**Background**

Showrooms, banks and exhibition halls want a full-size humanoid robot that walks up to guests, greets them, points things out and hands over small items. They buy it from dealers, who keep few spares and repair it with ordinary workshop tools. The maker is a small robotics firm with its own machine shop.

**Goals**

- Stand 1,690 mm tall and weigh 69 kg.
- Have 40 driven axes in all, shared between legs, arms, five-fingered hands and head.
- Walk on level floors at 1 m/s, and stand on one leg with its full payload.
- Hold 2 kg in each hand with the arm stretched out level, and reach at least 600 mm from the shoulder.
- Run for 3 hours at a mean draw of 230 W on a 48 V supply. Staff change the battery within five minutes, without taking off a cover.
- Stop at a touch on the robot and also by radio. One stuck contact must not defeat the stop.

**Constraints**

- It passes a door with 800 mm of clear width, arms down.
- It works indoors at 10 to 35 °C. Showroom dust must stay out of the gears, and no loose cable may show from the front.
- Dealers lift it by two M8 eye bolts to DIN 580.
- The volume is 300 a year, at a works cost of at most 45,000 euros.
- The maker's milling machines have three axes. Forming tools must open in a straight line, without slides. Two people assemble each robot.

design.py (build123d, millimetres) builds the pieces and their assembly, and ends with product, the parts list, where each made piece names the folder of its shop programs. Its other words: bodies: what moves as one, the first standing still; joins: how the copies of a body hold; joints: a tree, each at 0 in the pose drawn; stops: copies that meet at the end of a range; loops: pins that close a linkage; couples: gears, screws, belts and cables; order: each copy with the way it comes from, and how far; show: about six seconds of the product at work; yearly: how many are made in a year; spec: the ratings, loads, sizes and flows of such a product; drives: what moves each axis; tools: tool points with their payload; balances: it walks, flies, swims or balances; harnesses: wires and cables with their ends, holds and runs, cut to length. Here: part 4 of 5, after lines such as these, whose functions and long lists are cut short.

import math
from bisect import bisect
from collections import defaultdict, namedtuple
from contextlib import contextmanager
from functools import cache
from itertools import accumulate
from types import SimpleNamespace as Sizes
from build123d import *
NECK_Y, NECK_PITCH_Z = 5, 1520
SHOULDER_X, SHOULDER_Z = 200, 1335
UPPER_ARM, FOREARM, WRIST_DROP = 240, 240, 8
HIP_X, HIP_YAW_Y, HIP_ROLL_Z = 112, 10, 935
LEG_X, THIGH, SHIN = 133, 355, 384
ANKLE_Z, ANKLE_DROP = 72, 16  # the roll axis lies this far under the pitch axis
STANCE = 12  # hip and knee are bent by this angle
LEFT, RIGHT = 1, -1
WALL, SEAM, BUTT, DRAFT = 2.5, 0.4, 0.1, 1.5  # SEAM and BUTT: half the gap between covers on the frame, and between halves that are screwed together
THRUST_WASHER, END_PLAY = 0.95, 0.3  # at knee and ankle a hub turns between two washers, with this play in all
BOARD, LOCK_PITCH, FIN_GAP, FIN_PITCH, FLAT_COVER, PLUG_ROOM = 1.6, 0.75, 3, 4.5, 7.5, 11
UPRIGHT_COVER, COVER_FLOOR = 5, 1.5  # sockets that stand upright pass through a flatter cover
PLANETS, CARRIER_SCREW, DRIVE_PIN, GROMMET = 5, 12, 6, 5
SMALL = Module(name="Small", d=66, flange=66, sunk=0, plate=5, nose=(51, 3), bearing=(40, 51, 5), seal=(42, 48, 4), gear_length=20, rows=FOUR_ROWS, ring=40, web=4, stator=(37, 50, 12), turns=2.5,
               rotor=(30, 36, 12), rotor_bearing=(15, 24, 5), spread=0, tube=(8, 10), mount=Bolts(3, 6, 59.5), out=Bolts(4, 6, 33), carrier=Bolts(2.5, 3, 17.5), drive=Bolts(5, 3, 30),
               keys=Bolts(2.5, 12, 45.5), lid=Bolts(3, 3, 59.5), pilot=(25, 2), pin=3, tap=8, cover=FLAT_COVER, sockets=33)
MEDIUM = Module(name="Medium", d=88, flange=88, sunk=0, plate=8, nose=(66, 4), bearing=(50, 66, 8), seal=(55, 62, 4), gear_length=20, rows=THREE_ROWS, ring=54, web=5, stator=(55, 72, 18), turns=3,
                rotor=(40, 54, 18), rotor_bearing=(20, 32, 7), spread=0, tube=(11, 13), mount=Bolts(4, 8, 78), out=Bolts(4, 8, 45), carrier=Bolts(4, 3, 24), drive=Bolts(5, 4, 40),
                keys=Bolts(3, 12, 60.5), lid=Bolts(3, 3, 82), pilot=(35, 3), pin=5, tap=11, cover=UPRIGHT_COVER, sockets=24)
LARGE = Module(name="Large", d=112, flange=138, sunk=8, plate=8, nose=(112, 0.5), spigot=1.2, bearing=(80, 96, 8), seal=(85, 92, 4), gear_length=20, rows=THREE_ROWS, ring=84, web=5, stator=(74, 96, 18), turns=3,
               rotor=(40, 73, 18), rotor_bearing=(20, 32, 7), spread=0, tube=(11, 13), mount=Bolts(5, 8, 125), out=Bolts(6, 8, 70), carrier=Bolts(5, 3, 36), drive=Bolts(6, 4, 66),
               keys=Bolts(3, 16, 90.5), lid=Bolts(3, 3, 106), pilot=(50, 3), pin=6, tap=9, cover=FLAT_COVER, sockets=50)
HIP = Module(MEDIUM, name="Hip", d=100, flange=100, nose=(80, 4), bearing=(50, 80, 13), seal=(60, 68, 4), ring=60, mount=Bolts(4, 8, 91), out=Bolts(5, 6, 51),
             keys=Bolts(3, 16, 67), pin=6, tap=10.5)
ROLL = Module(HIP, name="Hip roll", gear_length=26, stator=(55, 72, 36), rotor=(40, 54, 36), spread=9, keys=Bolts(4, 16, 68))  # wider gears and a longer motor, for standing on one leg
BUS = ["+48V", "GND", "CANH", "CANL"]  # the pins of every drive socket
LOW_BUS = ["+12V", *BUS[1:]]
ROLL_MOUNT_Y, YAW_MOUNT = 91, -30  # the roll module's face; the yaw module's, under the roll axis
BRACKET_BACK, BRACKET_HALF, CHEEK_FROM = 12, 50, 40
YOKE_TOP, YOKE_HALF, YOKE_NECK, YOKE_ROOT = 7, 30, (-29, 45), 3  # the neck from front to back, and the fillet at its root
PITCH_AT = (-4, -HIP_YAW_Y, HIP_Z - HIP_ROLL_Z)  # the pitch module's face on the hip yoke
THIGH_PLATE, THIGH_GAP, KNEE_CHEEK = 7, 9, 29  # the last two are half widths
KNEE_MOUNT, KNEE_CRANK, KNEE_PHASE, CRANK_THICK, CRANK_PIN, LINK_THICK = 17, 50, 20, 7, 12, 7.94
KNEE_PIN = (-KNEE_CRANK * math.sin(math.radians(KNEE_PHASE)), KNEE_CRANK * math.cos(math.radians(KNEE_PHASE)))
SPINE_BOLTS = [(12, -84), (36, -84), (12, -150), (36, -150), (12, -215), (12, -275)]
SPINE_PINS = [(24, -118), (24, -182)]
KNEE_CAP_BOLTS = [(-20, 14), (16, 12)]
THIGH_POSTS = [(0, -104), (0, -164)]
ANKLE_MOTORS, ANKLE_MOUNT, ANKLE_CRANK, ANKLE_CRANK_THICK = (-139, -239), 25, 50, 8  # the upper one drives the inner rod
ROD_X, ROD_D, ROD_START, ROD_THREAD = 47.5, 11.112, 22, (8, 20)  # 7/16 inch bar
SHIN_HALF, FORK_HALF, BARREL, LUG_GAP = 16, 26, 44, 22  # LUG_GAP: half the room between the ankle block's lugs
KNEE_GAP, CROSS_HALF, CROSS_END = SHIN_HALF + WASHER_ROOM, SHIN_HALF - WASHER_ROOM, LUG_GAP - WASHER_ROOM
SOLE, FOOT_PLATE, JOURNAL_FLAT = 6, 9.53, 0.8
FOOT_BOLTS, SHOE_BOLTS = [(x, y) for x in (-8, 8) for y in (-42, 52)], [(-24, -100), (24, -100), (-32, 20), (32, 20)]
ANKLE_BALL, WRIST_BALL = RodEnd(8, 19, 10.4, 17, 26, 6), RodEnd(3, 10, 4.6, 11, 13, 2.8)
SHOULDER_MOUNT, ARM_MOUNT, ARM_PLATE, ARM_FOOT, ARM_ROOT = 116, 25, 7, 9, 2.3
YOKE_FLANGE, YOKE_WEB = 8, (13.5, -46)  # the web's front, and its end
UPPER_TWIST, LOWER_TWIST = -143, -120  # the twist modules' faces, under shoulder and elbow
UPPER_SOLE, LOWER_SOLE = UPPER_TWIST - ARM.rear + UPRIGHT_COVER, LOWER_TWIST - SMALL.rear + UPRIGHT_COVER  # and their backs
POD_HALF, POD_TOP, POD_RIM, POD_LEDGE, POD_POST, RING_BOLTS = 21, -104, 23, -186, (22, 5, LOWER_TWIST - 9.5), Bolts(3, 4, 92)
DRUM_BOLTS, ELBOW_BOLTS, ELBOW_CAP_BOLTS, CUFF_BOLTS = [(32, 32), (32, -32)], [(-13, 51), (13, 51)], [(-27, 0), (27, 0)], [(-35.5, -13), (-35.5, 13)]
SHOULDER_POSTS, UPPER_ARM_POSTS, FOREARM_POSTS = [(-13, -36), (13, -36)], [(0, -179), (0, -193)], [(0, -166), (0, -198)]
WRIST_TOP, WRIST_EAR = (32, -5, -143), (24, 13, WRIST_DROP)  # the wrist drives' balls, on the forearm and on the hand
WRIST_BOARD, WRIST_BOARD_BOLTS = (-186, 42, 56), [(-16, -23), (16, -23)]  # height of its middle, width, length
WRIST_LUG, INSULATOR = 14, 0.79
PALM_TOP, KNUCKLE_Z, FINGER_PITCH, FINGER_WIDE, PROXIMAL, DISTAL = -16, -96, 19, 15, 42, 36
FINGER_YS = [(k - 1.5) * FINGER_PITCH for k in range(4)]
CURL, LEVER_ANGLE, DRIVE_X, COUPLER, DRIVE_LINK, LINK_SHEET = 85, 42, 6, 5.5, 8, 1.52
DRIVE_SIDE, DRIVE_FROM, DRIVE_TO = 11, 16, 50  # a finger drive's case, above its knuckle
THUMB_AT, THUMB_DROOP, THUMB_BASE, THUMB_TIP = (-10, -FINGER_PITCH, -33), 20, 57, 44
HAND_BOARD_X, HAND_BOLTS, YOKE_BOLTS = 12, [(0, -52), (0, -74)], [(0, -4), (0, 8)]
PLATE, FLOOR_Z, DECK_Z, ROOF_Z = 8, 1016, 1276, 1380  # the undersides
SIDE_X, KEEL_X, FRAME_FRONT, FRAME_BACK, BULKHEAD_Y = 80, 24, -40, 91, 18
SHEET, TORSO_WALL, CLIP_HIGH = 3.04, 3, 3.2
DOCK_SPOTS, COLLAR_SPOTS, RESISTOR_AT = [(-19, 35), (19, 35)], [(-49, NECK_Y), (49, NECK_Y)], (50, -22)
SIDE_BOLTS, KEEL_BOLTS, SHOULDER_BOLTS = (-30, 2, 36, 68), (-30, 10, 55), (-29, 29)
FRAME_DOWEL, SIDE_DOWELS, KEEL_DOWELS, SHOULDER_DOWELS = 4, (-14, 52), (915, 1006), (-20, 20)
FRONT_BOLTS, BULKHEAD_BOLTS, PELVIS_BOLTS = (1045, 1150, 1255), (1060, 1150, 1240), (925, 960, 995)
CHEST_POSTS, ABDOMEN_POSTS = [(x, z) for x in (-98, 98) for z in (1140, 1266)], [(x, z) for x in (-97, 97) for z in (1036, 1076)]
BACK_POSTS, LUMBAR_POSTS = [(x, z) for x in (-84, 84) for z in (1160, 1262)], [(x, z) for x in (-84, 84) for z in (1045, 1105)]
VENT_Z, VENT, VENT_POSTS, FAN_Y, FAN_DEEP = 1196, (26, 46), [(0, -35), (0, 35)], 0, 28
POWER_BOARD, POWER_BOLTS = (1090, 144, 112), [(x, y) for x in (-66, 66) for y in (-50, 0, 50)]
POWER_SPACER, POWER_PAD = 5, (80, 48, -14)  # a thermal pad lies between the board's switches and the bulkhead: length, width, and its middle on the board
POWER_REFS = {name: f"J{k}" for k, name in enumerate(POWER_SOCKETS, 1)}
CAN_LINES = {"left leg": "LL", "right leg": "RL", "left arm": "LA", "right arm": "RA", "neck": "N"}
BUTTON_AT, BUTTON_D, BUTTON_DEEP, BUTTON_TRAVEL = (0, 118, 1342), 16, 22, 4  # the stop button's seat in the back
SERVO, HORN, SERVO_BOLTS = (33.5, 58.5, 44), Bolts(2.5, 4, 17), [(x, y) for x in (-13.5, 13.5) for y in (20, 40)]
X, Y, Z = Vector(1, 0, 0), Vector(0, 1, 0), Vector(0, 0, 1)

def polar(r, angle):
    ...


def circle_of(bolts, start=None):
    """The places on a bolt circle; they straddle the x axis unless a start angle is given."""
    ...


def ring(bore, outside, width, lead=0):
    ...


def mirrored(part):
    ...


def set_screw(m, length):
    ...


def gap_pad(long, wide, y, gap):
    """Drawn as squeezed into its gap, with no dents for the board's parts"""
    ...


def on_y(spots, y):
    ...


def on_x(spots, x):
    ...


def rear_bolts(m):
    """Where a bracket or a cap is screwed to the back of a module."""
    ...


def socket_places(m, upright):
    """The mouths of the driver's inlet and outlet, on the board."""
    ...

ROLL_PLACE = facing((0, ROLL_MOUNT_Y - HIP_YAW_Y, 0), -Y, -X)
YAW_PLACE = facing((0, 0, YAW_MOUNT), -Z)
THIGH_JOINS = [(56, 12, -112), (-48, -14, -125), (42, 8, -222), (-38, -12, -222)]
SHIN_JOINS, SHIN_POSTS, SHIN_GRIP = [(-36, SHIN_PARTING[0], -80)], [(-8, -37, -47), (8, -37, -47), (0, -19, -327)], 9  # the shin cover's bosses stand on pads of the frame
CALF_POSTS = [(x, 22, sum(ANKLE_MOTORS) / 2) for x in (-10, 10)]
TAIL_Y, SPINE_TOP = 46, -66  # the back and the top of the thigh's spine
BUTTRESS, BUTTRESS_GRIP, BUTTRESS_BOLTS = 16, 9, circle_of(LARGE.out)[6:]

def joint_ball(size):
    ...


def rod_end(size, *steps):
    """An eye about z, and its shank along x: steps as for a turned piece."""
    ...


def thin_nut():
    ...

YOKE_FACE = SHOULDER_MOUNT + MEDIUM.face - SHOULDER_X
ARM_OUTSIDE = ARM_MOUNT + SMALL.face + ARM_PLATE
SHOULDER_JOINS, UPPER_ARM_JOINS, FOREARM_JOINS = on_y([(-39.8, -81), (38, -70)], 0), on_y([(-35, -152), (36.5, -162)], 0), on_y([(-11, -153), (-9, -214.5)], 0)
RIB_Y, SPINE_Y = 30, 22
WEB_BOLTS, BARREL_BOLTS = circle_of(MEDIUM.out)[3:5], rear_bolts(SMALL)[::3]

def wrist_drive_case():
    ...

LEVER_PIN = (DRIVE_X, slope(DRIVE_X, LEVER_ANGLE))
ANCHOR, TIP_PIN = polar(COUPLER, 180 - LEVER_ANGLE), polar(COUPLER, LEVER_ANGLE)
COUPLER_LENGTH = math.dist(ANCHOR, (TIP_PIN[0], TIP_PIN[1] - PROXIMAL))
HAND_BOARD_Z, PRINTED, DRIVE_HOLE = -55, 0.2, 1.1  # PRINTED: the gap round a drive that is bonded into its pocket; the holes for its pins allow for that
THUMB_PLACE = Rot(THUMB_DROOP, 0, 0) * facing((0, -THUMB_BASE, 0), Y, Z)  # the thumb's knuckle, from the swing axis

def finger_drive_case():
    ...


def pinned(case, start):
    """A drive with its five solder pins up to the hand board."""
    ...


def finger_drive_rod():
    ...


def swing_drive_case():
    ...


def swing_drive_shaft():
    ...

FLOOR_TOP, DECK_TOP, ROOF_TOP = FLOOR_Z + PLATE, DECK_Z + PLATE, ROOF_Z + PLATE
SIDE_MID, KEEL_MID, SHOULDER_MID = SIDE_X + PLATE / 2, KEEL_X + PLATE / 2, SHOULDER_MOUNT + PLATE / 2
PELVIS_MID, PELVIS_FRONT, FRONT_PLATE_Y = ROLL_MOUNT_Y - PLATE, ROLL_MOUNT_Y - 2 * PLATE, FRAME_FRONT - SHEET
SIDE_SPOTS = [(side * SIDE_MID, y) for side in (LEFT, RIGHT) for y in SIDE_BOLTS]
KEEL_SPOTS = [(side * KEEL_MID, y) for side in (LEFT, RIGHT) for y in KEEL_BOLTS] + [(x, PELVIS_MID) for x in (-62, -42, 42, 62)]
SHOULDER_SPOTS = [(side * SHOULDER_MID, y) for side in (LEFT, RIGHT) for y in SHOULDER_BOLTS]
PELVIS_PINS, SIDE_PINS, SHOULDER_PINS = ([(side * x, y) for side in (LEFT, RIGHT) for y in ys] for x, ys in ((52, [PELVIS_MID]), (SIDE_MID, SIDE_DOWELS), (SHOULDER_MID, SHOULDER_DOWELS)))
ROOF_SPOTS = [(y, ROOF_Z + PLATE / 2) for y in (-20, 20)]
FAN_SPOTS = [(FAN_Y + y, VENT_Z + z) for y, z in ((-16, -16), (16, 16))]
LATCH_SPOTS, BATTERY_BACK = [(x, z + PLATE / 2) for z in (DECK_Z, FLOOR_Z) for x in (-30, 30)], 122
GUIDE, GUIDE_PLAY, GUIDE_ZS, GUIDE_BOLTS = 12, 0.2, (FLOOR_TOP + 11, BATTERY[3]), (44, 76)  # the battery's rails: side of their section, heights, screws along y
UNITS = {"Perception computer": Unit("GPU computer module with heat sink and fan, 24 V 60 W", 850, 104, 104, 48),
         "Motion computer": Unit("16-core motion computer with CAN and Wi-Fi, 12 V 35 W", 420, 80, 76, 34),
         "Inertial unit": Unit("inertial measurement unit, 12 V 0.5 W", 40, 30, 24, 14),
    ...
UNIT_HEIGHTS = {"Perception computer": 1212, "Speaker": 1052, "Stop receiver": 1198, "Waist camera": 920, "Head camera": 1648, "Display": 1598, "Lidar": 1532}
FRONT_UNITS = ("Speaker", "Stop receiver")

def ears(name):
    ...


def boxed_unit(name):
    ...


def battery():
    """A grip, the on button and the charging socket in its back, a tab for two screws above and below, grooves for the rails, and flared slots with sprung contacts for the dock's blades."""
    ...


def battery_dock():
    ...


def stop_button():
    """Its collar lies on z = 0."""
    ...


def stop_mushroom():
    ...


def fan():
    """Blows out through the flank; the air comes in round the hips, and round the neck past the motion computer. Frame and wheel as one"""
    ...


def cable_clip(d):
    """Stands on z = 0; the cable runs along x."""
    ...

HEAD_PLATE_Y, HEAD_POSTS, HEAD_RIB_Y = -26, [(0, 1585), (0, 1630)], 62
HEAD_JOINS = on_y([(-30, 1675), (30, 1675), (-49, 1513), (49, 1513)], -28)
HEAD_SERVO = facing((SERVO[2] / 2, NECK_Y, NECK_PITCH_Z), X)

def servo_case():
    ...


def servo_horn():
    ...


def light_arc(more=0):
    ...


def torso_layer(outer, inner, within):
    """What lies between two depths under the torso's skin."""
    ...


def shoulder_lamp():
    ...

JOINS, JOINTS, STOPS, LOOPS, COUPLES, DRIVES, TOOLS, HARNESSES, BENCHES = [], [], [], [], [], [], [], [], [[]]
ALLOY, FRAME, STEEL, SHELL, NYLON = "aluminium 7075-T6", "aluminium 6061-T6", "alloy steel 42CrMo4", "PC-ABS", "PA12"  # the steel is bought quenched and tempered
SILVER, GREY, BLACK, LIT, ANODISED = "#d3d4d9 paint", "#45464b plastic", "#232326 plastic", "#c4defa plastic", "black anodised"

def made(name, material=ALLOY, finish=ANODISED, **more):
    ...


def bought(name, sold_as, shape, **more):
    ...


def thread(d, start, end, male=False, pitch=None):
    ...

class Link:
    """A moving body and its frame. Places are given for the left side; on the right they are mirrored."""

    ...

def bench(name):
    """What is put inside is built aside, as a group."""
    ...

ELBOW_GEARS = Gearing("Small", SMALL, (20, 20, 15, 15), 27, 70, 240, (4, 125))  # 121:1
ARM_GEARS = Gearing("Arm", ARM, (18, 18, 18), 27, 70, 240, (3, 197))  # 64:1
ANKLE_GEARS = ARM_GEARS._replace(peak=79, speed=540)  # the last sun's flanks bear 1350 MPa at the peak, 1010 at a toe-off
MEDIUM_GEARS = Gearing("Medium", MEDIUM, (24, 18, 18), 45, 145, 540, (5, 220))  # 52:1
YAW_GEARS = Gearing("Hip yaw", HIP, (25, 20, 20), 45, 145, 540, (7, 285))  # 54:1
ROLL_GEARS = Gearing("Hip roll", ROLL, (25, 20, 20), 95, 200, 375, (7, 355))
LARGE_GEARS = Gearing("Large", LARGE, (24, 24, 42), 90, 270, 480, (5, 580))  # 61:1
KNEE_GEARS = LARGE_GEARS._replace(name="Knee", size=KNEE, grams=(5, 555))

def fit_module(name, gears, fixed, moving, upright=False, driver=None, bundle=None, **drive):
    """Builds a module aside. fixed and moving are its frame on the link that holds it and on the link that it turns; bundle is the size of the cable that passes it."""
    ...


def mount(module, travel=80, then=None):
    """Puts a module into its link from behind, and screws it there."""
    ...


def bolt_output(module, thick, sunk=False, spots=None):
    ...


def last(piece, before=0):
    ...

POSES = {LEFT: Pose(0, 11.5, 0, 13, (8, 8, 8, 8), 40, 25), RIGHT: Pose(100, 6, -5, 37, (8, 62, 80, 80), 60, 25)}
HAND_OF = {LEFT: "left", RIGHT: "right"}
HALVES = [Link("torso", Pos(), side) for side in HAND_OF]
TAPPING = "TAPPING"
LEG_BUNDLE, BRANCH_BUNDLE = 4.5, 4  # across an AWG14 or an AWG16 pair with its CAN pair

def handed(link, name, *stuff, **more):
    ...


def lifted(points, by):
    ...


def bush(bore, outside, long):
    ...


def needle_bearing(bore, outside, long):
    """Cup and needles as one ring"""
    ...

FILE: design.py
def thrust_washer(bore, outside):
    return bought(f"Thrust washer {bore}", f"PTFE-lined thrust washer {bore} x {outside} x 1", lambda: ring(bore + 0.2, outside, THRUST_WASHER), material="bronze", finish="bronze")


def thermal_pad(name, sizes, gap):
    long, wide, _ = sizes
    sold_as = f"thermal pad {long} x {wide} x {gap + 1:g}, very soft silicone, 5 W/mK, insulating, self-adhesive"
    return bought(f"{name} thermal pad", sold_as, lambda: gap_pad(*sizes, gap), material="silicone", finish="grey rubber", grams=round(0.003 * long * wide * (gap + 1)))


def fit_unit(name, frame, length=8, then=None):
    unit = UNITS[name]
    copy = frame.put(bought(name, unit.sold_as, lambda: boxed_unit(name), grams=unit.grams, finish=BLACK), then=then)
    frame.bolts(3, length, [(*spot, WALL) for spot in ears(name)], Z, then=then)
    return copy


def fit_pelvis(torso):
    pelvis = torso.put(made("Pelvis", STEEL, "blackened steel"))
    torso.dowels([(*spot, FLOOR_Z) for spot in PELVIS_PINS], Z, pelvis)
    for half in HALVES:
        with bench(f"{HAND_OF[half.side]} keel") as group:
            keel = half.at((KEEL_MID, 0, 0)).put(made("Keel"))
            half.dowels([(KEEL_MID, PELVIS_FRONT, z) for z in KEEL_DOWELS], Y, keel)
        half.step(group, -Y)
        half.bolts(4, 16, [(KEEL_MID, PELVIS_MID, z) for z in PELVIS_BOLTS], Y)


def fit_frame(torso):
    with bench("torso frame") as group:
        torso.put(made("Floor", FRAME))
        fit_unit("Inertial unit", torso.at((0, 40, FLOOR_Z), -Z, Y))
        for half in HALVES:
            with bench(f"{HAND_OF[half.side]} side plate") as pinned_plate:
                plate = half.at((SIDE_MID, 0, 0)).put(made("Side plate", FRAME))
                for z, way in ((DECK_Z, Z), (FLOOR_TOP, -Z)):
                    half.dowels([(SIDE_MID, y, z) for y in SIDE_DOWELS], way, plate)
                for z in GUIDE_ZS:
                    rail = half.at((SIDE_X, 0, z), -X, Y)
                    rail.put(made("Battery guide", FRAME))
                    rail.screws(4, 20, [(y, 0) for y in GUIDE_BOLTS], GUIDE, "ISO10642")
            half.step(pinned_plate, Z)
            half.bolts(4, 12, [(SIDE_MID, y, FLOOR_Z + 4.2) for y in SIDE_BOLTS], -Z)
    torso.step(group, Z)
    torso.screws(4, 12, KEEL_SPOTS, FLOOR_TOP - 4.2)
    torso.put(made("Bulkhead", FRAME), -Y, 80)
    for half in HALVES:
        half.bolts(4, 16, [(SIDE_X + PLATE, BULKHEAD_Y + PLATE / 2, z) for z in BULKHEAD_BOLTS], X)
        half.at((SIDE_X + PLATE, FAN_Y, VENT_Z), X).put(bought("Fan", f"fan 40 x 40 x {FAN_DEEP}, 12 V 3 W, 8 l/s", fan, grams=45, finish=BLACK))
        half.bolts(3, 35, on_x(FAN_SPOTS, SIDE_X + PLATE + FAN_DEEP), X)
        vent = half.at((SIDE_X + PLATE, 0, VENT_Z), X)
        vent.put(made("Vent grille", SHELL, GREY))
        vent.screws(3, 8, VENT_POSTS, WALL)
    torso.put(made("Deck", FRAME))
    torso.screws(4, 12, SIDE_SPOTS, DECK_TOP - 4.2)
    torso.put(bought("Battery dock", "blade connector for the battery, 58 V 60 A", battery_dock, grams=20, finish=BLACK))
    torso.screws(3, 8, DOCK_SPOTS, DECK_TOP + WALL)
    fit_unit("Motion computer", torso.at((0, 82, DECK_TOP)))
    with bench("shoulder girdle") as girdle:
        torso.put(made("Roof", FRAME))
        neck = torso.hinge("neck yaw", "neck", (0, NECK_Y, 0), Z, (-45, 45))
        horn = fit_servo("neck yaw", torso.at((0, NECK_Y, ROOF_Z)), neck, -Z)
        torso.at((0, NECK_Y, ROOF_TOP - 4)).screws(2.5, 8, SERVO_BOLTS)
        inner, outer = torso.at((0, NECK_Y, 0)).bearing("Neck bearing", "BEARING 6805", (25, 37, 7), neck, ROOF_TOP - 7, Z)
        JOINS.extend([[inner, horn, "press"], [outer, "Roof-1", "press"]])
        for half in HALVES:
            plate = half.at((SHOULDER_MOUNT, 0, SHOULDER_Z), Z, X).put(made("Shoulder plate", STEEL, "blackened steel"), X)
            half.dowels([(SHOULDER_MID, y, DECK_TOP) for y in SHOULDER_DOWELS], -Z, plate)
            half.bolts(4, 12, on_x(ROOF_SPOTS, SHOULDER_MOUNT + PLATE - 4.2), X)
    torso.step(girdle, Z)
    torso.bolts(4, 16, [(*spot, DECK_Z) for spot in SHOULDER_SPOTS], -Z)
    return neck


def fit_electronics(torso, legs, arms):
    board = torso.at((0, BULKHEAD_Y, POWER_BOARD[0]), -Y)
    board.put(thermal_pad("Power board", POWER_PAD, POWER_SPACER), glue="Bulkhead-1")
    spacer = bought("Spacer", f"nylon spacer 3.2 x 6 x {POWER_SPACER}", lambda: ring(3.2, 6, POWER_SPACER), material="PA66", finish="white plastic")
    board.step([board.copy(spacer, Pos(*spot)) for spot in POWER_BOLTS], Z)
    board.put(made("Power board", "FR4", "green"), place=Pos(0, 0, POWER_SPACER))
    board.screws(3, 12, POWER_BOLTS, POWER_SPACER + BOARD)
    fit_unit("Braking resistor", torso.at((*RESISTOR_AT, FLOOR_TOP)), then=-Y * 80)
    fit_unit("Perception computer", torso.at((0, BULKHEAD_Y, UNIT_HEIGHTS["Perception computer"]), -Y))
    fit_unit("Waist camera", torso.at((0, FRAME_FRONT, UNIT_HEIGHTS["Waist camera"]), -Y))
    wire_torso(torso, legs, arms, last("Cap screw M3x8"))
    torso.at((0, FRAME_FRONT, 0), -Y).put(made("Front plate", "steel DC01", "blackened steel"))
    torso.bolts(4, 12, [(side * SIDE_MID, FRONT_PLATE_Y, z) for side in HAND_OF for z in FRONT_BOLTS], -Y)
    for name in FRONT_UNITS:
        fit_unit(name, torso.at((0, FRONT_PLATE_Y, UNIT_HEIGHTS[name]), -Y), 6)
    wire_front(torso, last("Cap screw M3x6"))
    for leg in legs:
        cap_module(leg.roll, "Hip cap", ROLL.back, 12, 60)


def fit_servo(name, case, driven, way):
    sold_as = "servo with steel gears, CAN, 12 V, 2 N m, peak 6 N m"
    holes_in = lambda spots, *ends: [thread(2.5, (*spot, a), (*spot, b)) for spot in spots for a, b in ends]
    parts = [case.copy(bought("Neck servo", sold_as, servo_case, grams=150, finish=BLACK, threads=holes_in(SERVO_BOLTS, (0, -5), (-SERVO[2], 5 - SERVO[2])))),
             case.on(driven).copy(bought("Servo horn", sold_as, servo_horn, grams=10, finish="aluminium", threads=holes_in(circle_of(HORN), (7, 1))))]
    case.step(parts, way)
    DRIVES.append({"joint": name, "by": parts, "rated": 2, "peak": 6, "speed": 240})
    return parts[1]


def fit_head(torso, neck):
    torso.put(made("Collar", SHELL, GREY))
    torso.screws(3, 8, COLLAR_SPOTS, ROOF_TOP + WALL)
    fork = neck.put(made("Neck fork"))
    neck.screws(HORN.m, 25, circle_of(HORN), ROOF_Z + 27)
    head = neck.hinge("neck pitch", "head", (0, 0, NECK_PITCH_Z), X, (-23, 23)).at((0, -NECK_Y, -NECK_PITCH_Z))
    servo, idler = Link(head.name, HEAD_SERVO), head.at((-SERVO[2] / 2, NECK_Y, NECK_PITCH_Z), -X, -Y)
    with bench("head") as group:
        frame = head.put(made("Head frame", FRAME))
        idler.put(bush(6, 8, 6), press=frame)
        fit_servo("neck pitch", servo, neck, Z)
        idler.screws(2.5, 8, SERVO_BOLTS, 3.3)
        for name in ("Lidar", "Display", "Head camera"):
            fit_unit(name, head.at((0, HEAD_PLATE_Y, UNIT_HEIGHTS[name]), -Y))
    head.step(group, Z)
    servo.on(neck).screws(HORN.m, 10, circle_of(HORN), 12)
    wire_head(torso, idler.on(neck).pin(6, 14, fork, Pos(0, 0, 1)))
    head.put(made("Visor", "PC", "#55565c plastic"), -Y, 120)
    skull = head.put(made("Skull", SHELL, GREY), Y, 120)
    head.bolts(3, 8, on_y(HEAD_POSTS, HEAD_RIB_Y + WALL), Y)
    head.bolts(2.9, 9.5, lifted(HEAD_JOINS, Y * WALL), Y, TAPPING)
    for side in HAND_OF:
        half = Link(head.name, Pos(), side)
        half.put(handed(half, "ear", SHELL, "#62637c plastic"), X, glue=skull)


def fit_stop_button(frame):
    sold_as = "emergency stop button 16 mm, latching, turn to release, two positive-opening contacts, 30 V 2 A"
    threads = lambda male, a, b: [thread(BUTTON_D, (0, 0, a), (0, 0, b), male, 1)]
    parts = [frame.copy(bought("Stop button", sold_as, stop_button, grams=10, finish="#e8c020 plastic", threads=threads(True, -1, -9.5)))]
    head = frame.joint("slide", "stop button", (0, 0, 0), Z, range=[-BUTTON_TRAVEL, 0], holds_by=parts)
    parts.append(head.copy(bought("Stop button head", sold_as, stop_mushroom, grams=4, finish="#c0281e plastic")))
    STOPS.extend({"joint": head.name, "at": at, "between": parts} for at in (-BUTTON_TRAVEL, 0))
    frame.step(parts, Z)
    frame.put(bought("Stop button nut", "locking ring M16 x 1", lambda: ring(BUTTON_D, 21, 4), material="PA66", finish=BLACK, threads=threads(False, 4, 0)), -Z, 30, Pos(0, 0, -TORSO_WALL - 4))


def fit_torso_covers(torso):
    with bench("chest") as group:
        chest = torso.put(made("Chest", SHELL, SILVER))
        guide = torso.put(made("Light guide", "PC", LIT), -Y, glue=chest)
        arc = lambda: torso_layer(TORSO_WALL, TORSO_WALL + 3, light_arc(-0.3))
        torso.put(bought("Chest lamp", "flexible side-bend LED strip with diffuser, blue, 5 V 1.5 W", arc, grams=15, finish=LIT), Y, glue=guide)
        for half in HALVES:
            bezel = half.put(handed(half, "shoulder bezel", NYLON, BLACK), -Y, glue=chest)
            bar = shoulder_lamp if half.side == LEFT else lambda: mirrored(shoulder_lamp())
            lamp = half.put(bought(f"{HAND_OF[half.side].title()} shoulder lamp", "flexible LED strip with diffuser, blue, 5 V 0.3 W", bar, grams=1, finish=LIT), -Y, glue=bezel)
            wire_shoulder_lamp(half, lamp)
    torso.put(made("Abdomen", SHELL, GREY), -Y, 120)
    torso.step(group, -Y, 120)
    torso.bolts(2.9, 9.5, on_y(CHEST_POSTS + ABDOMEN_POSTS, FRAME_FRONT), Y, TAPPING)
    torso.put(made("Lumbar cover", SHELL, GREY), Y, 200)
    with bench("back") as group:
        torso.put(made("Back", SHELL, SILVER))
        fit_stop_button(torso.at(BUTTON_AT, Y))
    torso.step(group, Y, 160)
    torso.bolts(3, 8, on_y(BACK_POSTS + LUMBAR_POSTS, FRAME_BACK + WALL), Y)
    torso.put(bought("Battery", "lithium-ion battery pack 48 V 14.6 Ah 700 Wh, with 30 A time-lag fuse, protection, thermistor, on button and charging socket", battery, grams=5200, finish=GREY), Y, 140)
    torso.bolts(4, 16, on_y(LATCH_SPOTS, BATTERY_BACK + 8), Y)


# ---------------------------------------------------------------- a leg
def cap_module(module, piece, z, length, travel, then=None):
    """A cover over a module's plugs; z is where its rim lies."""
    rear = module.fixed.at((0, 0, z), -Z, -X)
    rear.put(made(piece, SHELL, BLACK), Z, travel, then=then)
    rear.screws(3, length, rear_bolts(module.size), z - module.size.back + WALL)


def fit_hip(torso, name):
    hip = torso.hinge(f"{name} hip roll", f"{name} hip", (HIP_X, HIP_YAW_Y, HIP_ROLL_Z), -Y, (-40, 40))
    yoke = hip.hinge(f"{name} hip yaw", f"{name} hip yoke", (0, 0, 0), Z, (-75, 75))
    thigh = yoke.hinge(f"{name} hip pitch", f"{name} thigh", (LEG_X - HIP_X, *PITCH_AT[1:]), -X, (-50, 110), STANCE)
    roll = fit_module(f"{name} hip roll", ROLL_GEARS, torso.at((HIP_X, ROLL_MOUNT_Y, HIP_ROLL_Z), -Y, -Z * torso.side), hip.at(ROLL_PLACE.position, -Y, -Z), True, bundle=LEG_BUNDLE)
    mount(roll)
    hip.put(made("Hip bracket"), -Y)
    bolt_output(roll, BRACKET_BACK)
    yaw = fit_module(f"{name} hip yaw", YAW_GEARS, hip.at(YAW_PLACE.position, -Z), yoke.at(YAW_PLACE.position, -Z, Y), True, bundle=LEG_BUNDLE)
    mount(yaw)
    yoke.put(handed(yoke, "hip yoke", STEEL, "blackened steel"), -Z)
    bolt_output(yaw, YOKE_TOP)
    pitch = fit_module(f"{name} hip pitch", LARGE_GEARS, yoke.at(PITCH_AT, X), thigh.at((-THIGH_GAP - THIGH_PLATE - LARGE.face, 0, 0), X, Y), bundle=LEG_BUNDLE)
    mount(pitch, 14, -Y * 200)
    return Sizes(name=name, hip=hip, yoke=yoke, thigh=thigh, roll=roll, yaw=yaw, pitch=pitch)

def fit_knee(leg):
    """The crank, the link and the shin's lever make a parallelogram. The full peak holds from the stance to 128 degrees, with 10.2 kN in the link,
    which buckles at 17. Nearer the ends the driver keeps to that force, which still gives 130 N m."""
    name, thigh = leg.name, leg.thigh
    leg.shin = shin = thigh.hinge(f"{name} knee", f"{name} shin", (0, 0, -THIGH), X, (-5, 140), STANCE)
    crank = thigh.hinge(f"{name} knee crank", f"{name} knee crank", (0, 0, 0), X, None, STANCE)
    link = crank.hinge(f"{name} knee link", f"{name} knee link", (0, *KNEE_PIN), X, None, -STANCE)
    shin.loop(link, (0, *KNEE_PIN))
    frame = thigh.put(handed(thigh, "thigh frame"), X)
    bolt_output(leg.pitch, THIGH_PLATE, True, [(x, y * thigh.side) for x, y in circle_of(LARGE.out) if (x, y) not in BUTTRESS_BOLTS])
    bolt_output(leg.pitch, BUTTRESS_GRIP, spots=[(x, y * thigh.side) for x, y in BUTTRESS_BOLTS])
    leg.hip_clip = clip(thigh, (-THIGH_GAP, 47, 1), X, Vector(0, 12, -5) / 13, frame, LEG_BUNDLE)
    thigh.at((-KNEE_GAP, 0, -THIGH), -X).put(needle_bearing(16, 22, 12), press=frame)
    with bench(f"{name} shin") as group:
        lever = shin.put(handed(shin, "shin frame"))
        with bench(f"{name} knee link") as bushed:
            bar = link.at((-LINK_THICK, 0, 0), X, -Z)
            plate = bar.put(made("Knee link", "structural steel S355", "blackened steel"))
            bar.put(bush(12, 14, 8), press=plate)
            bar.put(bush(12, 14, 10), place=Pos(THIGH, 0, -1), press=plate)
        link.step(bushed, Z)
        shin.at((-SHIN_HALF, *KNEE_PIN), X).journal(12, 2 * SHIN_HALF, glue=lever)
        shin.at((-KNEE_CHEEK, 0, 0), X).journal(16, 2 * KNEE_CHEEK, glue=lever)
        for way in (X, -X):
            shin.at(way * SHIN_HALF, way).put(thrust_washer(16, 29))
        leg.cranks, leg.ankles = [], []
        for way, z, place, axes in zip((-X, X), ANKLE_MOTORS, ("upper", "lower"), (("pitch", "roll"), ("roll", "pitch"))):
            arm = shin.hinge(f"{name} {place} ankle crank", f"{name} {place} ankle crank", (0, 0, z), X, None)
            module = fit_module(arm.name, ANKLE_GEARS, shin.at(way * ANKLE_MOUNT + Z * z, way, Y * way.X * shin.side), arm.at(way * ANKLE_MOUNT, way, Y),
                                joint=f"{name} ankle {axes[0]}", **{"with": f"{name} ankle {axes[1]}"})  # one motor's share: both work each axis
            mount(module)
            module.moving.put(made("Ankle crank", STEEL, "blackened steel"))
            bolt_output(module, ANKLE_CRANK_THICK, True)
            leg.cranks.append(arm)
            leg.ankles.append(module)
    thigh.step(group, X)
    with bench(f"{name} knee drive") as group:
        plate = thigh.put(handed(thigh, "thigh plate"))
        thigh.at((KNEE_GAP, 0, -THIGH), X).put(needle_bearing(16, 22, 12), press=plate)
        leg.knee = fit_module(crank.name, KNEE_GEARS, thigh.at((KNEE_MOUNT, 0, 0), -X), crank.at((KNEE_MOUNT, 0, 0), -X, -Vector(0, *KNEE_PIN)), driver="Knee", joint=f"{name} knee")
        mount(leg.knee)
        leg.knee.moving.put(made("Knee crank", STEEL, "blackened steel"))
        bolt_output(leg.knee, CRANK_THICK, True)
    for spot in SPINE_PINS:
        thigh.at((THIGH_GAP - 6, *spot), X).pin(6, 10, frame)
    thigh.step(group, X)
    thigh.bolts(6, 25, on_x(SPINE_BOLTS, KNEE_CHEEK - 7), X)


def lock_journal(frame, length):
    """A journal of the ankle's cross, held by a set screw in its flat."""
    frame.journal(10, length, flat=True)
    frame.at((5 - JOURNAL_FLAT + 8, 0, length / 2), X).put(bought("Set screw M5x8", "ISO4026 M5x8", lambda: set_screw(5, 8), finish="blackened steel"), Z, 14)


def fit_foot(leg):
    name, shin, drop = leg.name, leg.shin, ANKLE_Z - ANKLE_DROP
    cross = shin.hinge(f"{name} ankle pitch", f"{name} ankle", (0, 0, -SHIN), X, (-50, 50))
    foot = cross.hinge(f"{name} ankle roll", f"{name} foot", (0, 0, -ANKLE_DROP), Y, (-28, 28))
    ground = foot.at((0, 0, -drop))
    with bench(f"{name} foot") as group:
        block = ground.put(made("Ankle block"))
        for way in (Y, -Y):
            foot.at(way * LUG_GAP, way).put(needle_bearing(10, 14, 10), press=block)
        cross.put(made("Ankle cross", STEEL, "blackened steel"))
        for way in (Y, -Y):
            cross.at(way * CROSS_END - Z * ANKLE_DROP, way, Z).put(thrust_washer(10, 18), X)
        lock_journal(cross.at((0, 32, -ANKLE_DROP), -Y), 64)
        plate = ground.put(made("Foot plate", FRAME), -Z, place=Pos(0, 0, SOLE))
        ground.bolts(6, 20, [(*spot, SOLE) for spot in FOOT_BOLTS], -Z, "ISO10642")
        ground.put(made("Sole", "rubber NBR", "black rubber"), -Z, glue=plate)
        ground.put(made("Shoe", SHELL, GREY), Z, 100)
        ground.bolts(2.9, 16, [(*spot, SOLE) for spot in SHOE_BOLTS], -Z, TAPPING)
        foot.at((ANKLE_BALL.length / 2 - ROD_X, ANKLE_CRANK, ANKLE_DROP), X).put(made("Heel shaft", STEEL, "blackened steel"), press=block)
    for way in (X, -X):
        shin.at(way * SHIN_HALF - Z * SHIN, way).put(needle_bearing(10, 14, 10), press=f"{name.title()} shin frame-1")
    shin.step(group, -Z)
    for way in (X, -X):
        cross.at(way * CROSS_HALF, way, -Y).put(thrust_washer(10, 18), X)
    lock_journal(cross.at((-FORK_HALF, 0, 0), X, -Y), 2 * FORK_HALF)
    sold_as = "rod end M8 with high-angle ball, 8 mm bore"
    eye = bought("Rod end", sold_as, lambda: rod_end(ANKLE_BALL, 40, 8, 12), material=STEEL, finish="blackened steel", threads=[thread(8, (40, 0, 0), (14, 0, 0), True)])
    ball = bought("Rod end ball", sold_as, lambda: joint_ball(ANKLE_BALL), material="bearing steel 100Cr6", finish="blackened steel")
    for crank, way, z, size in zip(leg.cranks, (-X, X), ANKLE_MOTORS, ("long", "short")):
        top, heel, long = way * ROD_X + Y * ANKLE_CRANK, way * ROD_X + Y * ANKLE_CRANK + Z * ANKLE_DROP, SHIN + z
        rod = crank.joint("ball", f"{name} {size} rod", top, -Z, way)
        foot.loop(rod, heel, type="ball")
        with bench(rod.name) as group:
            rod.put(made(f"{size.title()} ankle rod", STEEL, "blackened steel"), place=Pos(0, 0, ROD_START))
            for end, host in ((rod.at(z=X, x=Z), crank), (rod.at(Z * long, X, -Z), foot)):
                end.at(X * ROD_START, -X).put(bought("Thin nut M8", "ISO4035 M8", thin_nut, finish="blackened steel"))
                end.step([end.copy(eye), end.on(host).copy(ball)], -X)
        shin.step(group, way)
        for host, at in ((crank, top), (foot, heel)):
            host.bolts(8, 25 if host is crank else 30, [at + way * ANKLE_BALL.length / 2], way)


def fit_shells(link, front, back, joins, posts):
    """The back half is screwed to the frame, and the front half to the back one."""
    link.put(back, Y, 120)
    link.bolts(3, 8, lifted(posts, Y * WALL), Y)
    link.put(front, -Y, 120)
    link.bolts(2.9, 9.5, lifted(joins, Y * WALL), Y, TAPPING)


def fit_leg(side):
    leg = fit_hip(Link("torso", Pos(), side), HAND_OF[side])
    fit_knee(leg)
    wire_leg(leg)
    thigh, shin = leg.thigh, leg.shin
    cap_module(leg.yaw, "Hip cap", HIP.back, 12, 60)
    cap_module(leg.pitch, "Hip drum", -LARGE.plate, 16, 64, -Y * 200)
    fit_shells(shin, handed(shin, "shin cover", SHELL, SILVER), handed(shin, "calf", SHELL, SILVER), SHIN_JOINS, CALF_POSTS)
    shin.bolts(2.9, 16, lifted(SHIN_POSTS, Y * SHIN_GRIP), Y, TAPPING)
    fit_foot(leg)
    for flank in HAND_OF:
        cheek = Link(thigh.name, thigh.frame * Pos(0, 0, -THIGH), flank)
        cheek.put(handed(cheek, "knee cap", SHELL, GREY), X)
        cheek.bolts(3, 8, on_x(KNEE_CAP_BOLTS, KNEE_CHEEK + WALL), X, then=-Y * 120)
    fit_shells(thigh, handed(thigh, "thigh front", SHELL, SILVER), handed(thigh, "thigh back", SHELL, GREY), THIGH_JOINS, on_y(THIGH_POSTS, TAIL_Y))
    thigh.put(handed(thigh, "hip disc", SHELL, GREY), X, glue=f"{leg.name.title()} thigh back-1")
    return leg


# ---------------------------------------------------------------- an arm
def hang_twist(name, gears, bracket, frame, turned, z, x, bundle, driver=None):
    """A twist module, screwed by its back under its bracket."""
    frame.put(made(bracket, STEEL, "blackened steel"))
    module = fit_module(name, gears, frame.at(Z * z, -Z), turned.at(Z * z, -Z, x), True, driver, bundle)
    frame.step(module.group, -Z)
    frame.screws(3, 20, rear_bolts(SMALL), z - gears.size.rear + UPRIGHT_COVER + ARM_FOOT)
    return module


def fit_arm(side):
    torso, name, pose = Link("torso", Pos(), side), HAND_OF[side], POSES[side]
    yoke = torso.hinge(f"{name} shoulder pitch", f"{name} shoulder yoke", (SHOULDER_X, 0, SHOULDER_Z), -X, (-170, 170), pose.pitch)
    shoulder = yoke.hinge(f"{name} shoulder roll", f"{name} shoulder", (0, 0, 0), -Y, (-30, 95), pose.roll)  # past -18 the torso is in the way
    upper = shoulder.hinge(f"{name} arm twist", f"{name} upper arm", (0, 0, 0), Z, (-170, 170), pose.twist)
    elbow = upper.hinge(f"{name} elbow", f"{name} elbow", (0, 0, -UPPER_ARM), -X, (0, 118), pose.elbow)
    forearm = elbow.hinge(f"{name} forearm twist", f"{name} forearm", (0, 0, 0), Z, (-170, 170))
    arm = Sizes(name=name, yoke=yoke, shoulder=shoulder, upper=upper, elbow=elbow, forearm=forearm, wrist_drives={})
    arm.pitch = fit_module(f"{name} shoulder pitch", MEDIUM_GEARS, torso.at((SHOULDER_MOUNT, 0, SHOULDER_Z), X, -Y), yoke.at((SHOULDER_MOUNT - SHOULDER_X, 0, 0), X, -Y), True, "Shoulder", 3)
    mount(arm.pitch, 14, X * 120)
    collar = torso.at((SHOULDER_MOUNT + PLATE, 0, SHOULDER_Z), X)
    collar.put(made("Shoulder ring", FRAME))
    collar.screws(3, 12, circle_of(RING_BOLTS, 0), 5)
    yoke.at(z=Z * side, x=X).put(made("Shoulder yoke", STEEL, "blackened steel"), X)
    bolt_output(arm.pitch, YOKE_FLANGE, spots=[spot for spot in circle_of(MEDIUM.out) if spot not in WEB_BOLTS])
    bolt_output(arm.pitch, YOKE_WEB[1] - YOKE_FACE, spots=WEB_BOLTS)
    arm.roll = fit_module(f"{name} shoulder roll", ARM_GEARS, yoke.at(Y * ARM_MOUNT, Y, -Z * side), shoulder.at(Y * ARM_MOUNT, Y, Z), bundle=2.6)
    mount(arm.roll)
    yoke.at(Y * ARM_MOUNT, Y, X).put(made("Shoulder drum", SHELL, SILVER), -Z, 80)
    yoke.bolts(3, 6, on_y(DRUM_BOLTS, ARM_MOUNT - WALL), -Y)
    with bench(f"{name} shoulder") as group:
        arm.twist = hang_twist(f"{name} arm twist", ARM_GEARS, "Shoulder bracket", shoulder.at(), upper, UPPER_TWIST, X, 2.6)
    shoulder.step(group, Y)
    bolt_output(arm.roll, ARM_PLATE)
    upper.put(handed(upper, "upper arm frame"), -Z)
    bolt_output(arm.twist, ARM_PLATE)
    hinge = Link(upper.name, upper.frame * Pos(0, 0, -UPPER_ARM), side)
    arm.bend = fit_module(f"{name} elbow", ELBOW_GEARS, hinge.at(X * ARM_MOUNT, X), elbow.at(X * ARM_MOUNT, X, Z), bundle=2.6)
    mount(arm.bend)
    with bench(f"{name} elbow") as group:
        arm.turn = hang_twist(f"{name} forearm twist", ELBOW_GEARS, "Elbow bracket", elbow.at(x=-Y * side), forearm, LOWER_TWIST, -Y, 2.2, "Forearm")
        elbow.put(made("Cuff", SHELL, SILVER), -Z, 100)
        elbow.bolts(2.9, 16, [(*spot, LOWER_SOLE + ARM_FOOT) for spot in CUFF_BOLTS], Z, TAPPING)
    elbow.step(group, X)
    bolt_output(arm.bend, ARM_PLATE)
    hinge.at(x=X).put(made("Elbow cover", SHELL, BLACK), -X, 80)
    hinge.bolts(2.9, 13, on_x(ELBOW_BOLTS, ARM_MOUNT + SMALL.plate), X, TAPPING)
    hinge.bolts(3, 16, on_x(BARREL_BOLTS, ARM_MOUNT + SMALL.back - WALL), -X, then=-Y * 200)
    elbow.at(x=X).put(made("Elbow cap", SHELL, GREY), X)
    elbow.bolts(3, 8, on_x(ELBOW_CAP_BOLTS, ARM_OUTSIDE + WALL), X)
    fit_wrist(arm, pose)
    wire_arm(arm, last("Cap screw M3x16"))
    fit_shells(shoulder, handed(shoulder, "shoulder front", SHELL, SILVER), handed(shoulder, "shoulder back", SHELL, SILVER), SHOULDER_JOINS, on_y(SHOULDER_POSTS, ARM_OUTSIDE))
    fit_shells(upper, handed(upper, "upper arm front", SHELL, SILVER), handed(upper, "upper arm back", SHELL, SILVER), UPPER_ARM_JOINS, on_y(UPPER_ARM_POSTS, RIB_Y))
    fit_shells(forearm.at(), made("Forearm front", SHELL, SILVER), made("Forearm back", SHELL, SILVER), FOREARM_JOINS, on_y(FOREARM_POSTS, SPINE_Y))
    for way in (X, -X):
        flank = forearm.at(x=way)
        flank.put(made("Forearm pod", SHELL, GREY), X, 30)
        flank.bolts(3, 8, lifted([POD_POST], X * WALL), X, then=-Y * way.X * 200)
    return arm


def fit_wrist(arm, pose):
    """Two linear drives tilt the hand on a cross: together about x, against each other about y. Near the end of one range the controller narrows the other."""
    name, forearm = arm.name, arm.forearm
    cross = forearm.hinge(f"{name} wrist pitch", f"{name} wrist", (0, 0, -FOREARM), Y, (-45, 45))
    arm.hand = hand = cross.hinge(f"{name} wrist bend", f"{name} hand", (0, 0, -WRIST_DROP), X, (-30, 30))
    spine = forearm.put(made("Forearm frame"), -Z)
    bolt_output(arm.turn, ARM_PLATE)
    forearm.at((WRIST_BALL.length / 2 - WRIST_TOP[0], *WRIST_TOP[1:]), X).put(made("Wrist post", STEEL, "blackened steel"), press=spine)
    forearm.at().at((4, 0, WRIST_BOARD[0]), X).put(made("Wrist insulator", "acetal (POM)", BLACK))
    board = forearm.at().at((4 + INSULATOR, 0, WRIST_BOARD[0]), X)
    arm.wrist_board = board.put(made("Wrist board", "FR4", "green"))
    board.screws(3, 8, WRIST_BOARD_BOLTS, BOARD)
    with bench(f"{name} hand") as group:
        fit_hand(arm, pose)
        yoke = hand.put(made("Wrist yoke"))
        hand.screws(2.9, 9.5, YOKE_BOLTS, PALM_TOP + 2, TAPPING)
        cross.put(made("Wrist cross", "phosphor bronze", "bronze"))
        hand.at(-X * 14, X).pin(4, 28, yoke)
    forearm.step(group, -Z)
    forearm.at((0, 15, -FOREARM), -Y).pin(4, 30, spine)
    sold_as = "linear servo with ball ends and position track, 40 mm stroke, 12 V 12 W, 200 N"
    for way, flank, axes, lever in ((LEFT, "outer", ("pitch", "bend"), WRIST_EAR[0]), (RIGHT, "inner", ("bend", "pitch"), WRIST_EAR[1])):
        top, ear = (Vector(way * x, y, z) for x, y, z in (WRIST_TOP, WRIST_EAR))
        line = ear - Z * (FOREARM + WRIST_DROP) - top
        case = forearm.joint("ball", f"{name} {flank} wrist drive", top, line.normalized(), Y.cross(line))
        rod = case.joint("slide", f"{name} {flank} wrist rod", Z * line.length, Z)
        hand.loop(rod, ear, type="ball")
        ball = bought("Wrist ball", sold_as, lambda: joint_ball(WRIST_BALL), material="bearing steel 100Cr6", finish="steel")
        parts = [case.at(z=X, x=Z).copy(bought("Wrist drive", sold_as, wrist_drive_case, grams=75, finish=ANODISED)),
                 rod.at(z=Y, x=-Z).copy(bought("Wrist drive rod", sold_as, lambda: rod_end(WRIST_BALL, 56, 6, 8), grams=12, finish="steel"))]
        forearm.step([*parts, forearm.at(top, X).copy(ball), hand.at(ear, Y).copy(ball)], X * way, 30)
        forearm.bolts(3, 16, [top + X * way * WRIST_BALL.length / 2], X * way)
        hand.bolts(3, 16, [ear - Y * WRIST_BALL.length / 2], -Y)
        DRIVES.append({"joint": f"{name} wrist {axes[0]}", "with": f"{name} wrist {axes[1]}", "by": parts, "rated": round(0.24 * lever, 1), "peak": round(0.4 * lever, 1), "speed": 150})
        arm.wrist_drives[way * forearm.side] = parts[0]
    TOOLS.append({"on": f"{name.title()} palm-1", "at": hand.point(-30, 0, KNUCKLE_Z + 10), "payload_kg": 2})


def tip_pin(curl):
    """Where the link holds the finger tip's pin, on the finger's base."""
    anchor, joint = Vector(ANCHOR).rotate(Axis.Z, curl), Vector(0, -PROXIMAL)
    span = anchor - joint
    opening = math.degrees(math.acos((COUPLER ** 2 + span.length ** 2 - COUPLER_LENGTH ** 2) / (2 * COUPLER * span.length)))
    return anchor, joint + span.normalized().rotate(Axis.Z, -opening) * COUPLER


def fit_knuckle(name, knuckle, curl, piece, case):
    """A finger's hinge, and its linear drive with the link to the lever. The link lies in line with the rod when the finger is open or closed,
    where the thrust is highest, and leans 15 degrees at most between. Gives the finger, and the frame of the lever's pin."""
    sold_as = "micro linear servo with clevis and position track, 12 mm stroke, 12 V 4 W, 100 N"
    finger = knuckle.hinge(name, name, (0, 0, 0), Y, (0, CURL), curl)
    link = finger.hinge(f"{name} drive link", f"{name} drive link", (LEVER_PIN[0], 0, LEVER_PIN[1]), Y, None)
    lever = Vector(LEVER_PIN[0], 0, LEVER_PIN[1]).rotate(Axis.Y, curl)
    clevis = Vector(DRIVE_X, 0, lever.Z + math.sqrt(DRIVE_LINK ** 2 - (lever.X - DRIVE_X) ** 2))
    rod = knuckle.joint("slide", f"{name} rod", clevis, Z)
    rod.loop(link, (0, 0, 0), Y)
    parts = [knuckle.copy(bought(piece, sold_as, case, grams=18, finish="steel")), rod.copy(bought("Finger drive rod", sold_as, finger_drive_rod, grams=3, finish="steel"))]
    knuckle.step(parts, Z)
    knuckle.on(link).at(lever - Y * LINK_SHEET / 2, Y, clevis - lever).put(made("Drive link", "stainless steel 304", "steel"), -X, 20)
    rod.at(-Y * 2, Y).pin(2, 4, parts[1])
    DRIVES.append({"joint": name, "by": parts, "rated": 0.4, "peak": 0.6, "speed": 120})
    return finger, knuckle.on(finger).at(lever - Y * 6, Y)


def fit_hand(arm, pose):
    name, hand = arm.name, arm.hand
    palm = hand.put(handed(hand, "palm", NYLON, GREY))
    for y, curl, digit in zip(FINGER_YS, pose.fingers, ("index", "middle", "ring", "little")):
        knuckle, (anchor, pin) = hand.at((0, y, KNUCKLE_Z), x=X), tip_pin(curl)
        with bench(f"{name} {digit} finger") as group:
            base, lever = fit_knuckle(f"{name} {digit} finger", knuckle, curl, "Finger drive", lambda: pinned(finger_drive_case(), DRIVE_X + 4))
            bend = LEVER_ANGLE - math.degrees(math.atan2(pin.Y + PROXIMAL, pin.X))
            tip = base.hinge(f"{base.name} tip", f"{base.name} tip", (0, 0, -PROXIMAL), Y, None, bend)
            link = tip.hinge(f"{base.name} link", f"{base.name} link", (TIP_PIN[0], 0, TIP_PIN[1]), Y, None, -bend)
            knuckle.loop(link, (ANCHOR[0], 0, ANCHOR[1]), Y)
            bone = base.put(made("Finger base", NYLON, GREY), Vector(-Z).rotate(Axis.Y, -curl))
            lever.pin(2, 12, bone)
            with bench(tip.name) as end:
                nail = tip.put(made("Finger tip", NYLON, GREY))
                link.at(-Y * LINK_SHEET / 2, Y, Vector(anchor.X - pin.X, 0, anchor.Y - pin.Y)).put(made("Finger link", "stainless steel 304", "steel"), X)
                tip.at((TIP_PIN[0], -4, TIP_PIN[1]), Y).pin(2, 8, nail)
            base.step(end, Vector(pin.X - anchor.X, 0, pin.Y - anchor.Y).normalized())
            base.at((0, -7, -PROXIMAL), Y).pin(2, 14, bone)
        hand.step(group, X, 12.5, -Z * 100)
    hand.at((0, -37.5, KNUCKLE_Z), Y).pin(3, 75, palm)
    hand.at((ANCHOR[0], -37.5, KNUCKLE_Z + ANCHOR[1]), Y).pin(2, 75, palm)
    arm.thumb = thumb = hand.hinge(f"{name} thumb swing", f"{name} thumb", THUMB_AT, -Z, (0, CURL), pose.swing)
    sold_as = "micro gear servo with position track and steel blade horn, 12 V 2 W, 0.5 N m"
    parts = [hand.at((0, THUMB_AT[1], KNUCKLE_Z), x=X).copy(bought("Swing drive", sold_as, swing_drive_case, grams=14, finish=BLACK)),
             thumb.copy(bought("Swing drive shaft", sold_as, swing_drive_shaft, grams=1, finish="steel"))]
    DRIVES.append({"joint": f"{name} thumb swing", "by": parts, "rated": 0.3, "peak": 0.5, "speed": 120})
    with bench(f"{name} thumb") as group:
        bone, knuckle = thumb.put(made("Thumb base", NYLON, GREY)), Link(thumb.name, thumb.frame * THUMB_PLACE)
        thumb.step(parts, -Z)
        JOINS.append([parts[1], bone, "glue"])
        with bench(f"{name} thumb drive") as linked:
            tip, lever = fit_knuckle(f"{name} thumb tip", knuckle, pose.thumb, "Thumb drive", finger_drive_case)
        knuckle.step(linked, -Z)
        JOINS.append([last("Thumb drive"), bone, "glue"])
        lever.pin(2, 12, tip.put(made("Thumb tip", NYLON, GREY), Vector(-Z).rotate(Axis.Y, -pose.thumb)), travel=20)
        knuckle.at(-Y * 10, Y).pin(3, 20, bone)
    hand.step(group, -X)
    hand.at(Vector(THUMB_AT) + Z * 9).pin(3, 8, palm)
    arm.hand_board = hand.at((HAND_BOARD_X, 0, HAND_BOARD_Z), X).put(made("Hand board", "FR4", "green"), solder=parts[0])
    JOINS.extend([host, last("Finger drive", k), kind] for k in range(4) for host, kind in ((arm.hand_board, "solder"), (palm, "glue")))
    JOINS.append([palm, parts[0], "glue"])
    hand.put(handed(hand, "hand cover", NYLON, SILVER), X)
    hand.bolts(2.9, 9.5, on_x(HAND_BOLTS, HAND_BOARD_X + BOARD + 2), X, TAPPING)


# ================================================================ wiring
# 48 V: battery with its button and 30 A time-lag fuse (120 A for a second), dock, AWG12 pair, power board.
# The drives' rail passes two switches in series, each held on through a safety contact of the stop receiver and one of the stop button on the back.
# The second closes once 4.7 ohms beside it have charged the drivers (22 A at most). Then comes a time-lag fuse for each limb, which bears three times its rating for a stroke of 0.3 s:
#   each leg, 20 A, AWG14: hip roll, hip yaw, hip pitch and knee drivers (a knee takes 16 A rated and 47 A peak at full speed), then by 15 A on the knee driver AWG16 to the two ankle drivers (11 and 31 A);
#   each arm, a switch and 15 A, AWG16 to the shoulder pitch driver (9 and 28 A), by 8 A there AWG20 to the shoulder roll, arm twist, elbow and forearm twist drivers (2.4 and 6 A each),
#     and by 2 A on the last AWG24 to the wrist board.
# The button cuts all drives at once. A stop by radio cuts the arms at once; the motion computer has 1 s to crouch the robot before the safety contacts open. A reset closes all three contacts together.
# Over 57.8 V a chopper behind both switches turns what braking returns into the braking resistor, through a 2.5 A fuse and the resistor's thermal fuse.
# The power board's controller watches contacts, rails and chopper, and can only open the switches: it tries each alone at a start, and opens both if the chopper stays on for 1 s.
# Each stator is soldered into its driver, which carries both angle sensors. There are no brakes. A change of battery isn't bridged
# A CAN pair runs with each 48 V pair, and ends in 120 ohms on the lower ankle driver or the hand board. CAN pairs are twisted, and listed as single wires
# In a hollow shaft the wires lie loose, so that each twists by itself; a grommet in the output flange grips them.
#   At shoulder pitch, arm twist and forearm twist a wind-up coil behind the module shares the turn with the stretch on the axis: 210 mm or more take it, at some 800 degrees a metre.
# From the power board, 5 A each: 24 V for the perception computer and all that it feeds (3.4 A); 12 V for the motion computer;
#   12 V for the neck servos (3.5 A fuse, cut by the stop), and by a 1 A fuse each the fans, the inertial unit and the stop receiver.
# 12 V, 4 A, from each wrist board: its bridges for the two wrist servos (1 A each), and by a 2.5 A fuse the hand board, whose bridges hold each of six servos to 0.32 A.
# 5 V from the perception computer: the lamps, the waist camera by USB, and by a screened USB 3 cable (3 A) the display, whose hub serves head camera and lidar. Its amplifier drives the speaker.
STOP_LEAD = ["+12V_STOP", "GND", "RADIO_A", "GND", "RADIO_B", "GND", "GO"]  # a bridge between two pins stops the robot
BUTTON_LEAD = ["RADIO_A", "RUN_A", "RADIO_B", "RUN_B"]
XT30U, MICRO_FIT = {"amps": 20, "mm2": 2.2}, {"amps": 8.5}  # the ratings of the legs' solder contacts and of the arms' crimp contacts
USB, SERVO_LEAD = ["VBUS", "GND", "D+", "D-"], ["M{}A", "M{}B", "+3V3", "TRACK{}", "GND"]
COLOURS = ["red", "black", "yellow", "green", "blue", "white", "orange", "brown", "violet", "grey", "pink", "turquoise"]
# The free lengths of each cable, from plug to clip to plug.
CUT = {"fan": [120], "battery": [280], "braking resistor": [40], "perception supply": [60], "Ethernet": [65], "inertial unit": [60, 115], "waist camera": [260], "motion computer": [120, 130],
       "neck yaw servo": [165, 150], "stop receiver": [90], "stop button": [130, 105, 135], "speaker": [100], "chest lamp": [135], "shoulder lamp": [80], "neck pitch servo": [80, 90, 380], "display": [385], "lidar": [60], "head camera": [50],
       "leg feed": [140, 70, 187], "hip yaw feed": [152, 133], "hip pitch feed": [128, 97], "knee feed": [163, 62, 170], "upper ankle feed": [148, 130, 120, 65], "lower ankle feed": [160, 65],
       "arm feed": [135, 137], "shoulder roll feed": [260, 65], "arm twist feed": [137, 120], "elbow feed": [210, 72], "forearm twist feed": [132, 97], "wrist feed": [210, 42],
       "wrist servo 1": [31], "wrist servo 2": [70], "hand feed": [110], "thumb lead": [72]}
# These pass a hollow shaft or a narrow hole, and get their second plug afterwards.
THREADED = ("hip yaw feed", "hip pitch feed", "knee feed", "shoulder roll feed", "twist feed", "elbow feed", "wrist feed", "hand feed", "thumb lead", "neck pitch servo")
WIND_UP = 2  # turns of the coil behind a joint that goes 170 degrees each way
NECK_CLIPS = []  # stuck in while the torso is open; they keep the head servo's lead off the hot computer


def cable(name, start, way, end, nets, gauges, amps, after, far_nets=None, **cover):
    """A harness of one run. way: points, and holds. gauges: of the supply pair, and of the other wires."""
    lengths, holds = iter(CUT[name.removeprefix("left ").removeprefix("right ")]), {}
    run = ["a", next(lengths)]
    for item in way:
        if isinstance(item, dict):
            holds[key := f"h{len(holds) + 1}"] = item
        run += [key, next(lengths)] if isinstance(item, dict) else [item]
    wires = [[near if near == far else f"{near}>{far}", f"a.{k + 1}", f"b.{k + 1}", f"AWG{gauges[k > 1]} PTFE flex {COLOURS[k ^ (nets[1] == BUS[0])]}", amps if k < 2 else 0.05]
             for k, (near, far) in enumerate(zip(nets, far_nets or nets))]
    HARNESSES.append({"name": name, "after": after, "ends": {"a": start, "b": {**end, "fitted_in_place": name.endswith(THREADED)}}, "holds": holds, "runs": [{"via": [*run, "b"], **cover}], "wires": wires})


def socket(board, ref):
    return {"board": board, "ref": ref, "keyed": "by its label and its length"}


def plug(link, copy, by, at, out, row):
    return {"on": copy, "by": by, "at": link.point(*at), "out": link.way(out), "row": link.way(row), **({"pitch": 1} if by in ("lead", "solder") else {"keyed": "by its label and its length"})}


def clip(link, at, out, along, host, d, then=None):
    frame = link.at(at, out, along)
    copy = frame.put(bought(f"Cable clip {d}", f"self-adhesive cable clip for {d} mm", lambda: cable_clip(d), material="PA66", finish=BLACK), Z, 12, then=then, glue=host)
    return {"by": copy, "at": frame.point(0, 0, CLIP_HIGH), "along": frame.way(X)}


def points(link, *spots):
    return [link.point(*spot) for spot in spots]


def through(module, coiled=False):
    """From a driver's outlet into the hollow shaft, and to the grommet in its output. coiled: by a loose coil round the axis, between the plugs."""
    m, (x, y) = module.size, socket_places(module.size, module.upright)[0]
    if coiled:
        r, top, steps = m.tube[1] - 1.5, 27 if m.core is SMALL else 29, 6 * WIND_UP
        loop = [*((*polar(r, 120 - 60 * k), m.rear - top + (top - 12) * k / steps) for k in range(steps + 1)), (*polar(r / 2, 45), m.rear - 8)]
    elif module.upright:
        loop = [(x / 2, 0, m.rear - (26 if m.core is SMALL else 29)), (0, 0, m.rear - 16)]
    elif m.core is SMALL:
        loop = [(x + 2, y + 18, m.rear - 6), (2, y + 21, m.back - 2), (8, y + 14, m.back - 3), (4, 12, m.back - 3)]
    else:
        loop = [(x + 3, y + 22, m.rear - 6), (0, y + 14, m.back - 4), (0, 14, m.back - 5)]
    return [*points(module.fixed, *loop, (0, 0, m.rear - 2)), {"by": module.grommet, "at": module.moving.point(0, 0, m.face - GROMMET / 2), "along": module.moving.way(Z)}]


def chain(name, source, way, target, gauges, amps, after, supply=BUS[0], contacts=XT30U, **cover):
    cable(name, socket(source.board, "J2") | contacts, way, socket(target.board, "J1") | contacts, [supply, *BUS[1:]], gauges, amps, after, BUS, **cover)


def can_bus(supply, line):
    return [supply, "GND", f"CANH_{CAN_LINES[line]}", f"CANL_{CAN_LINES[line]}"]


def power(name):
    return socket("Power board-1", POWER_REFS[name])


def wire_leg(leg):
    name, thigh, shin, (upper, lower), heavy, light = leg.name, leg.thigh, leg.shin, leg.ankles, (14, 22), (16, 22)
    plate, frame = f"{name.title()} thigh plate-1", f"{name.title()} shin frame-1"
    clips = [*(clip(thigh, (KNEE_CHEEK, y, z), X, -Z, plate, BRANCH_BUNDLE) for y, z in ((5.5, -180), (-6, -THIGH + 52))), clip(shin, (SHIN_HALF, -6, -48), X, -Z, frame, BRANCH_BUNDLE),
             clip(shin, (0, -28, sum(ANKLE_MOTORS) / 2), -Y, -X, frame, BRANCH_BUNDLE)]
    after, inner = clips[-1]["by"], leg.hip_clip
    chain(f"{name} hip yaw feed", leg.roll, through(leg.roll) + points(leg.hip.at(), (0, 55, 14), (0, 51, 43), (0, 36, 50), (6, 22, 60), (15, 8, 67)), leg.yaw, heavy, 20, after)
    chain(f"{name} hip pitch feed", leg.yaw, through(leg.yaw) + points(leg.yoke, (-10, -2, -57.5), (-40, -10, -60)), leg.pitch, heavy, 20, after)
    chain(f"{name} knee feed", leg.pitch, [*through(leg.pitch), thigh.point(-6, 16, 3), inner, *points(thigh, (-5, 55, -24), (10, 60, -48), (54, 44, -66))], leg.knee, heavy, 20, after)
    chain(f"{name} upper ankle feed", leg.knee, [thigh.point(54, 0, -120), *clips[:2], thigh.point(KNEE_CHEEK + 3.2, -4, -THIGH), clips[2]], upper, light, 15, after, "BRANCH")
    chain(f"{name} lower ankle feed", upper, [*points(shin, (28, -16, -90), (22, -32, -110), (22, -38, -139), (20, -33, -174)), clips[3], shin.point(-24, -26, -188)], lower, light, 7.5, after, cover="twisted")

def wire_arm(arm, after):
    name, wires, forearm = arm.name, (20, 26), arm.forearm.at()
    chain(f"{name} shoulder roll feed", arm.pitch, through(arm.pitch, True) + points(arm.yoke, (-55, -5, 0), (-47, -21, 0)), arm.roll, (20, 22), 8, arm.roll.mounted, "BRANCH")
    chain(f"{name} arm twist feed", arm.roll, through(arm.roll) + points(arm.shoulder.at(), (0, 41, -12), (0, 41, -48), (0, 31, -58), (14, 14, -58)), arm.twist, wires, 8, arm.roll.bolted, contacts=MICRO_FIT)
    chain(f"{name} elbow feed", arm.twist, through(arm.twist, True) + points(arm.upper, (-10, 0, -174)), arm.bend, wires, 6, arm.bend.mounted, contacts=MICRO_FIT)
    chain(f"{name} forearm twist feed", arm.bend, through(arm.bend) + points(arm.elbow, (41, 0, -12), (41, 0, -30), (31, 0, -40), (14, -16 * arm.elbow.side, -41)), arm.turn, wires, 3.5, arm.bend.bolted, contacts=MICRO_FIT)
    cable(f"{name} wrist feed", socket(arm.turn.board, "J2"), through(arm.turn, True) + points(forearm, (5, 2, -136), (8, 3, -146)), socket(arm.wrist_board, "J1"), ["BRANCH", *BUS[1:]], (24, 26), 1.1, after, BUS)
    for n, (way, at, out, over) in enumerate(((LEFT, (22.3, -8.3, -156), Vector(-12, -5, 0) / 13, (9, -14, -164)), (RIGHT, (-25.7, 2, -152), Z, (0, 11, -143))), 1):
        cable(f"{name} wrist servo {n}", plug(forearm, arm.wrist_drives[way], "lead", at, out, Y.cross(out).normalized()), points(forearm, over),
              socket(arm.wrist_board, f"J{n + 2}"), [net.format(n) for net in SERVO_LEAD], (26, 30), 1, after)
    cable(f"{name} hand feed", {**socket(arm.wrist_board, "J2"), "after": after}, points(forearm, (7, 14, -228), (0, 21, -244)) + points(arm.hand, (0, 20, -22), (-5, 12, -35)),
          socket(arm.hand_board, "J1"), ["+12V_HAND", *BUS[1:]], (24, 30), 1.9, last("Hinge pin 3x8"), LOW_BUS)
    cable(f"{name} thumb lead", plug(Link("", arm.thumb.frame * THUMB_PLACE), last("Thumb drive"), "lead", (DRIVE_X, 0, DRIVE_TO), Z, Y),
          points(arm.hand, Vector(THUMB_AT) + Z * 4, (-8, -5, -35), (-8, 8, -40), (-9, 12, -31), (-6, 3, -28)),
          socket(arm.hand_board, "J2"), [net.format(6) for net in SERVO_LEAD], (30, 30), 0.3, last("Hinge pin 3x8"))
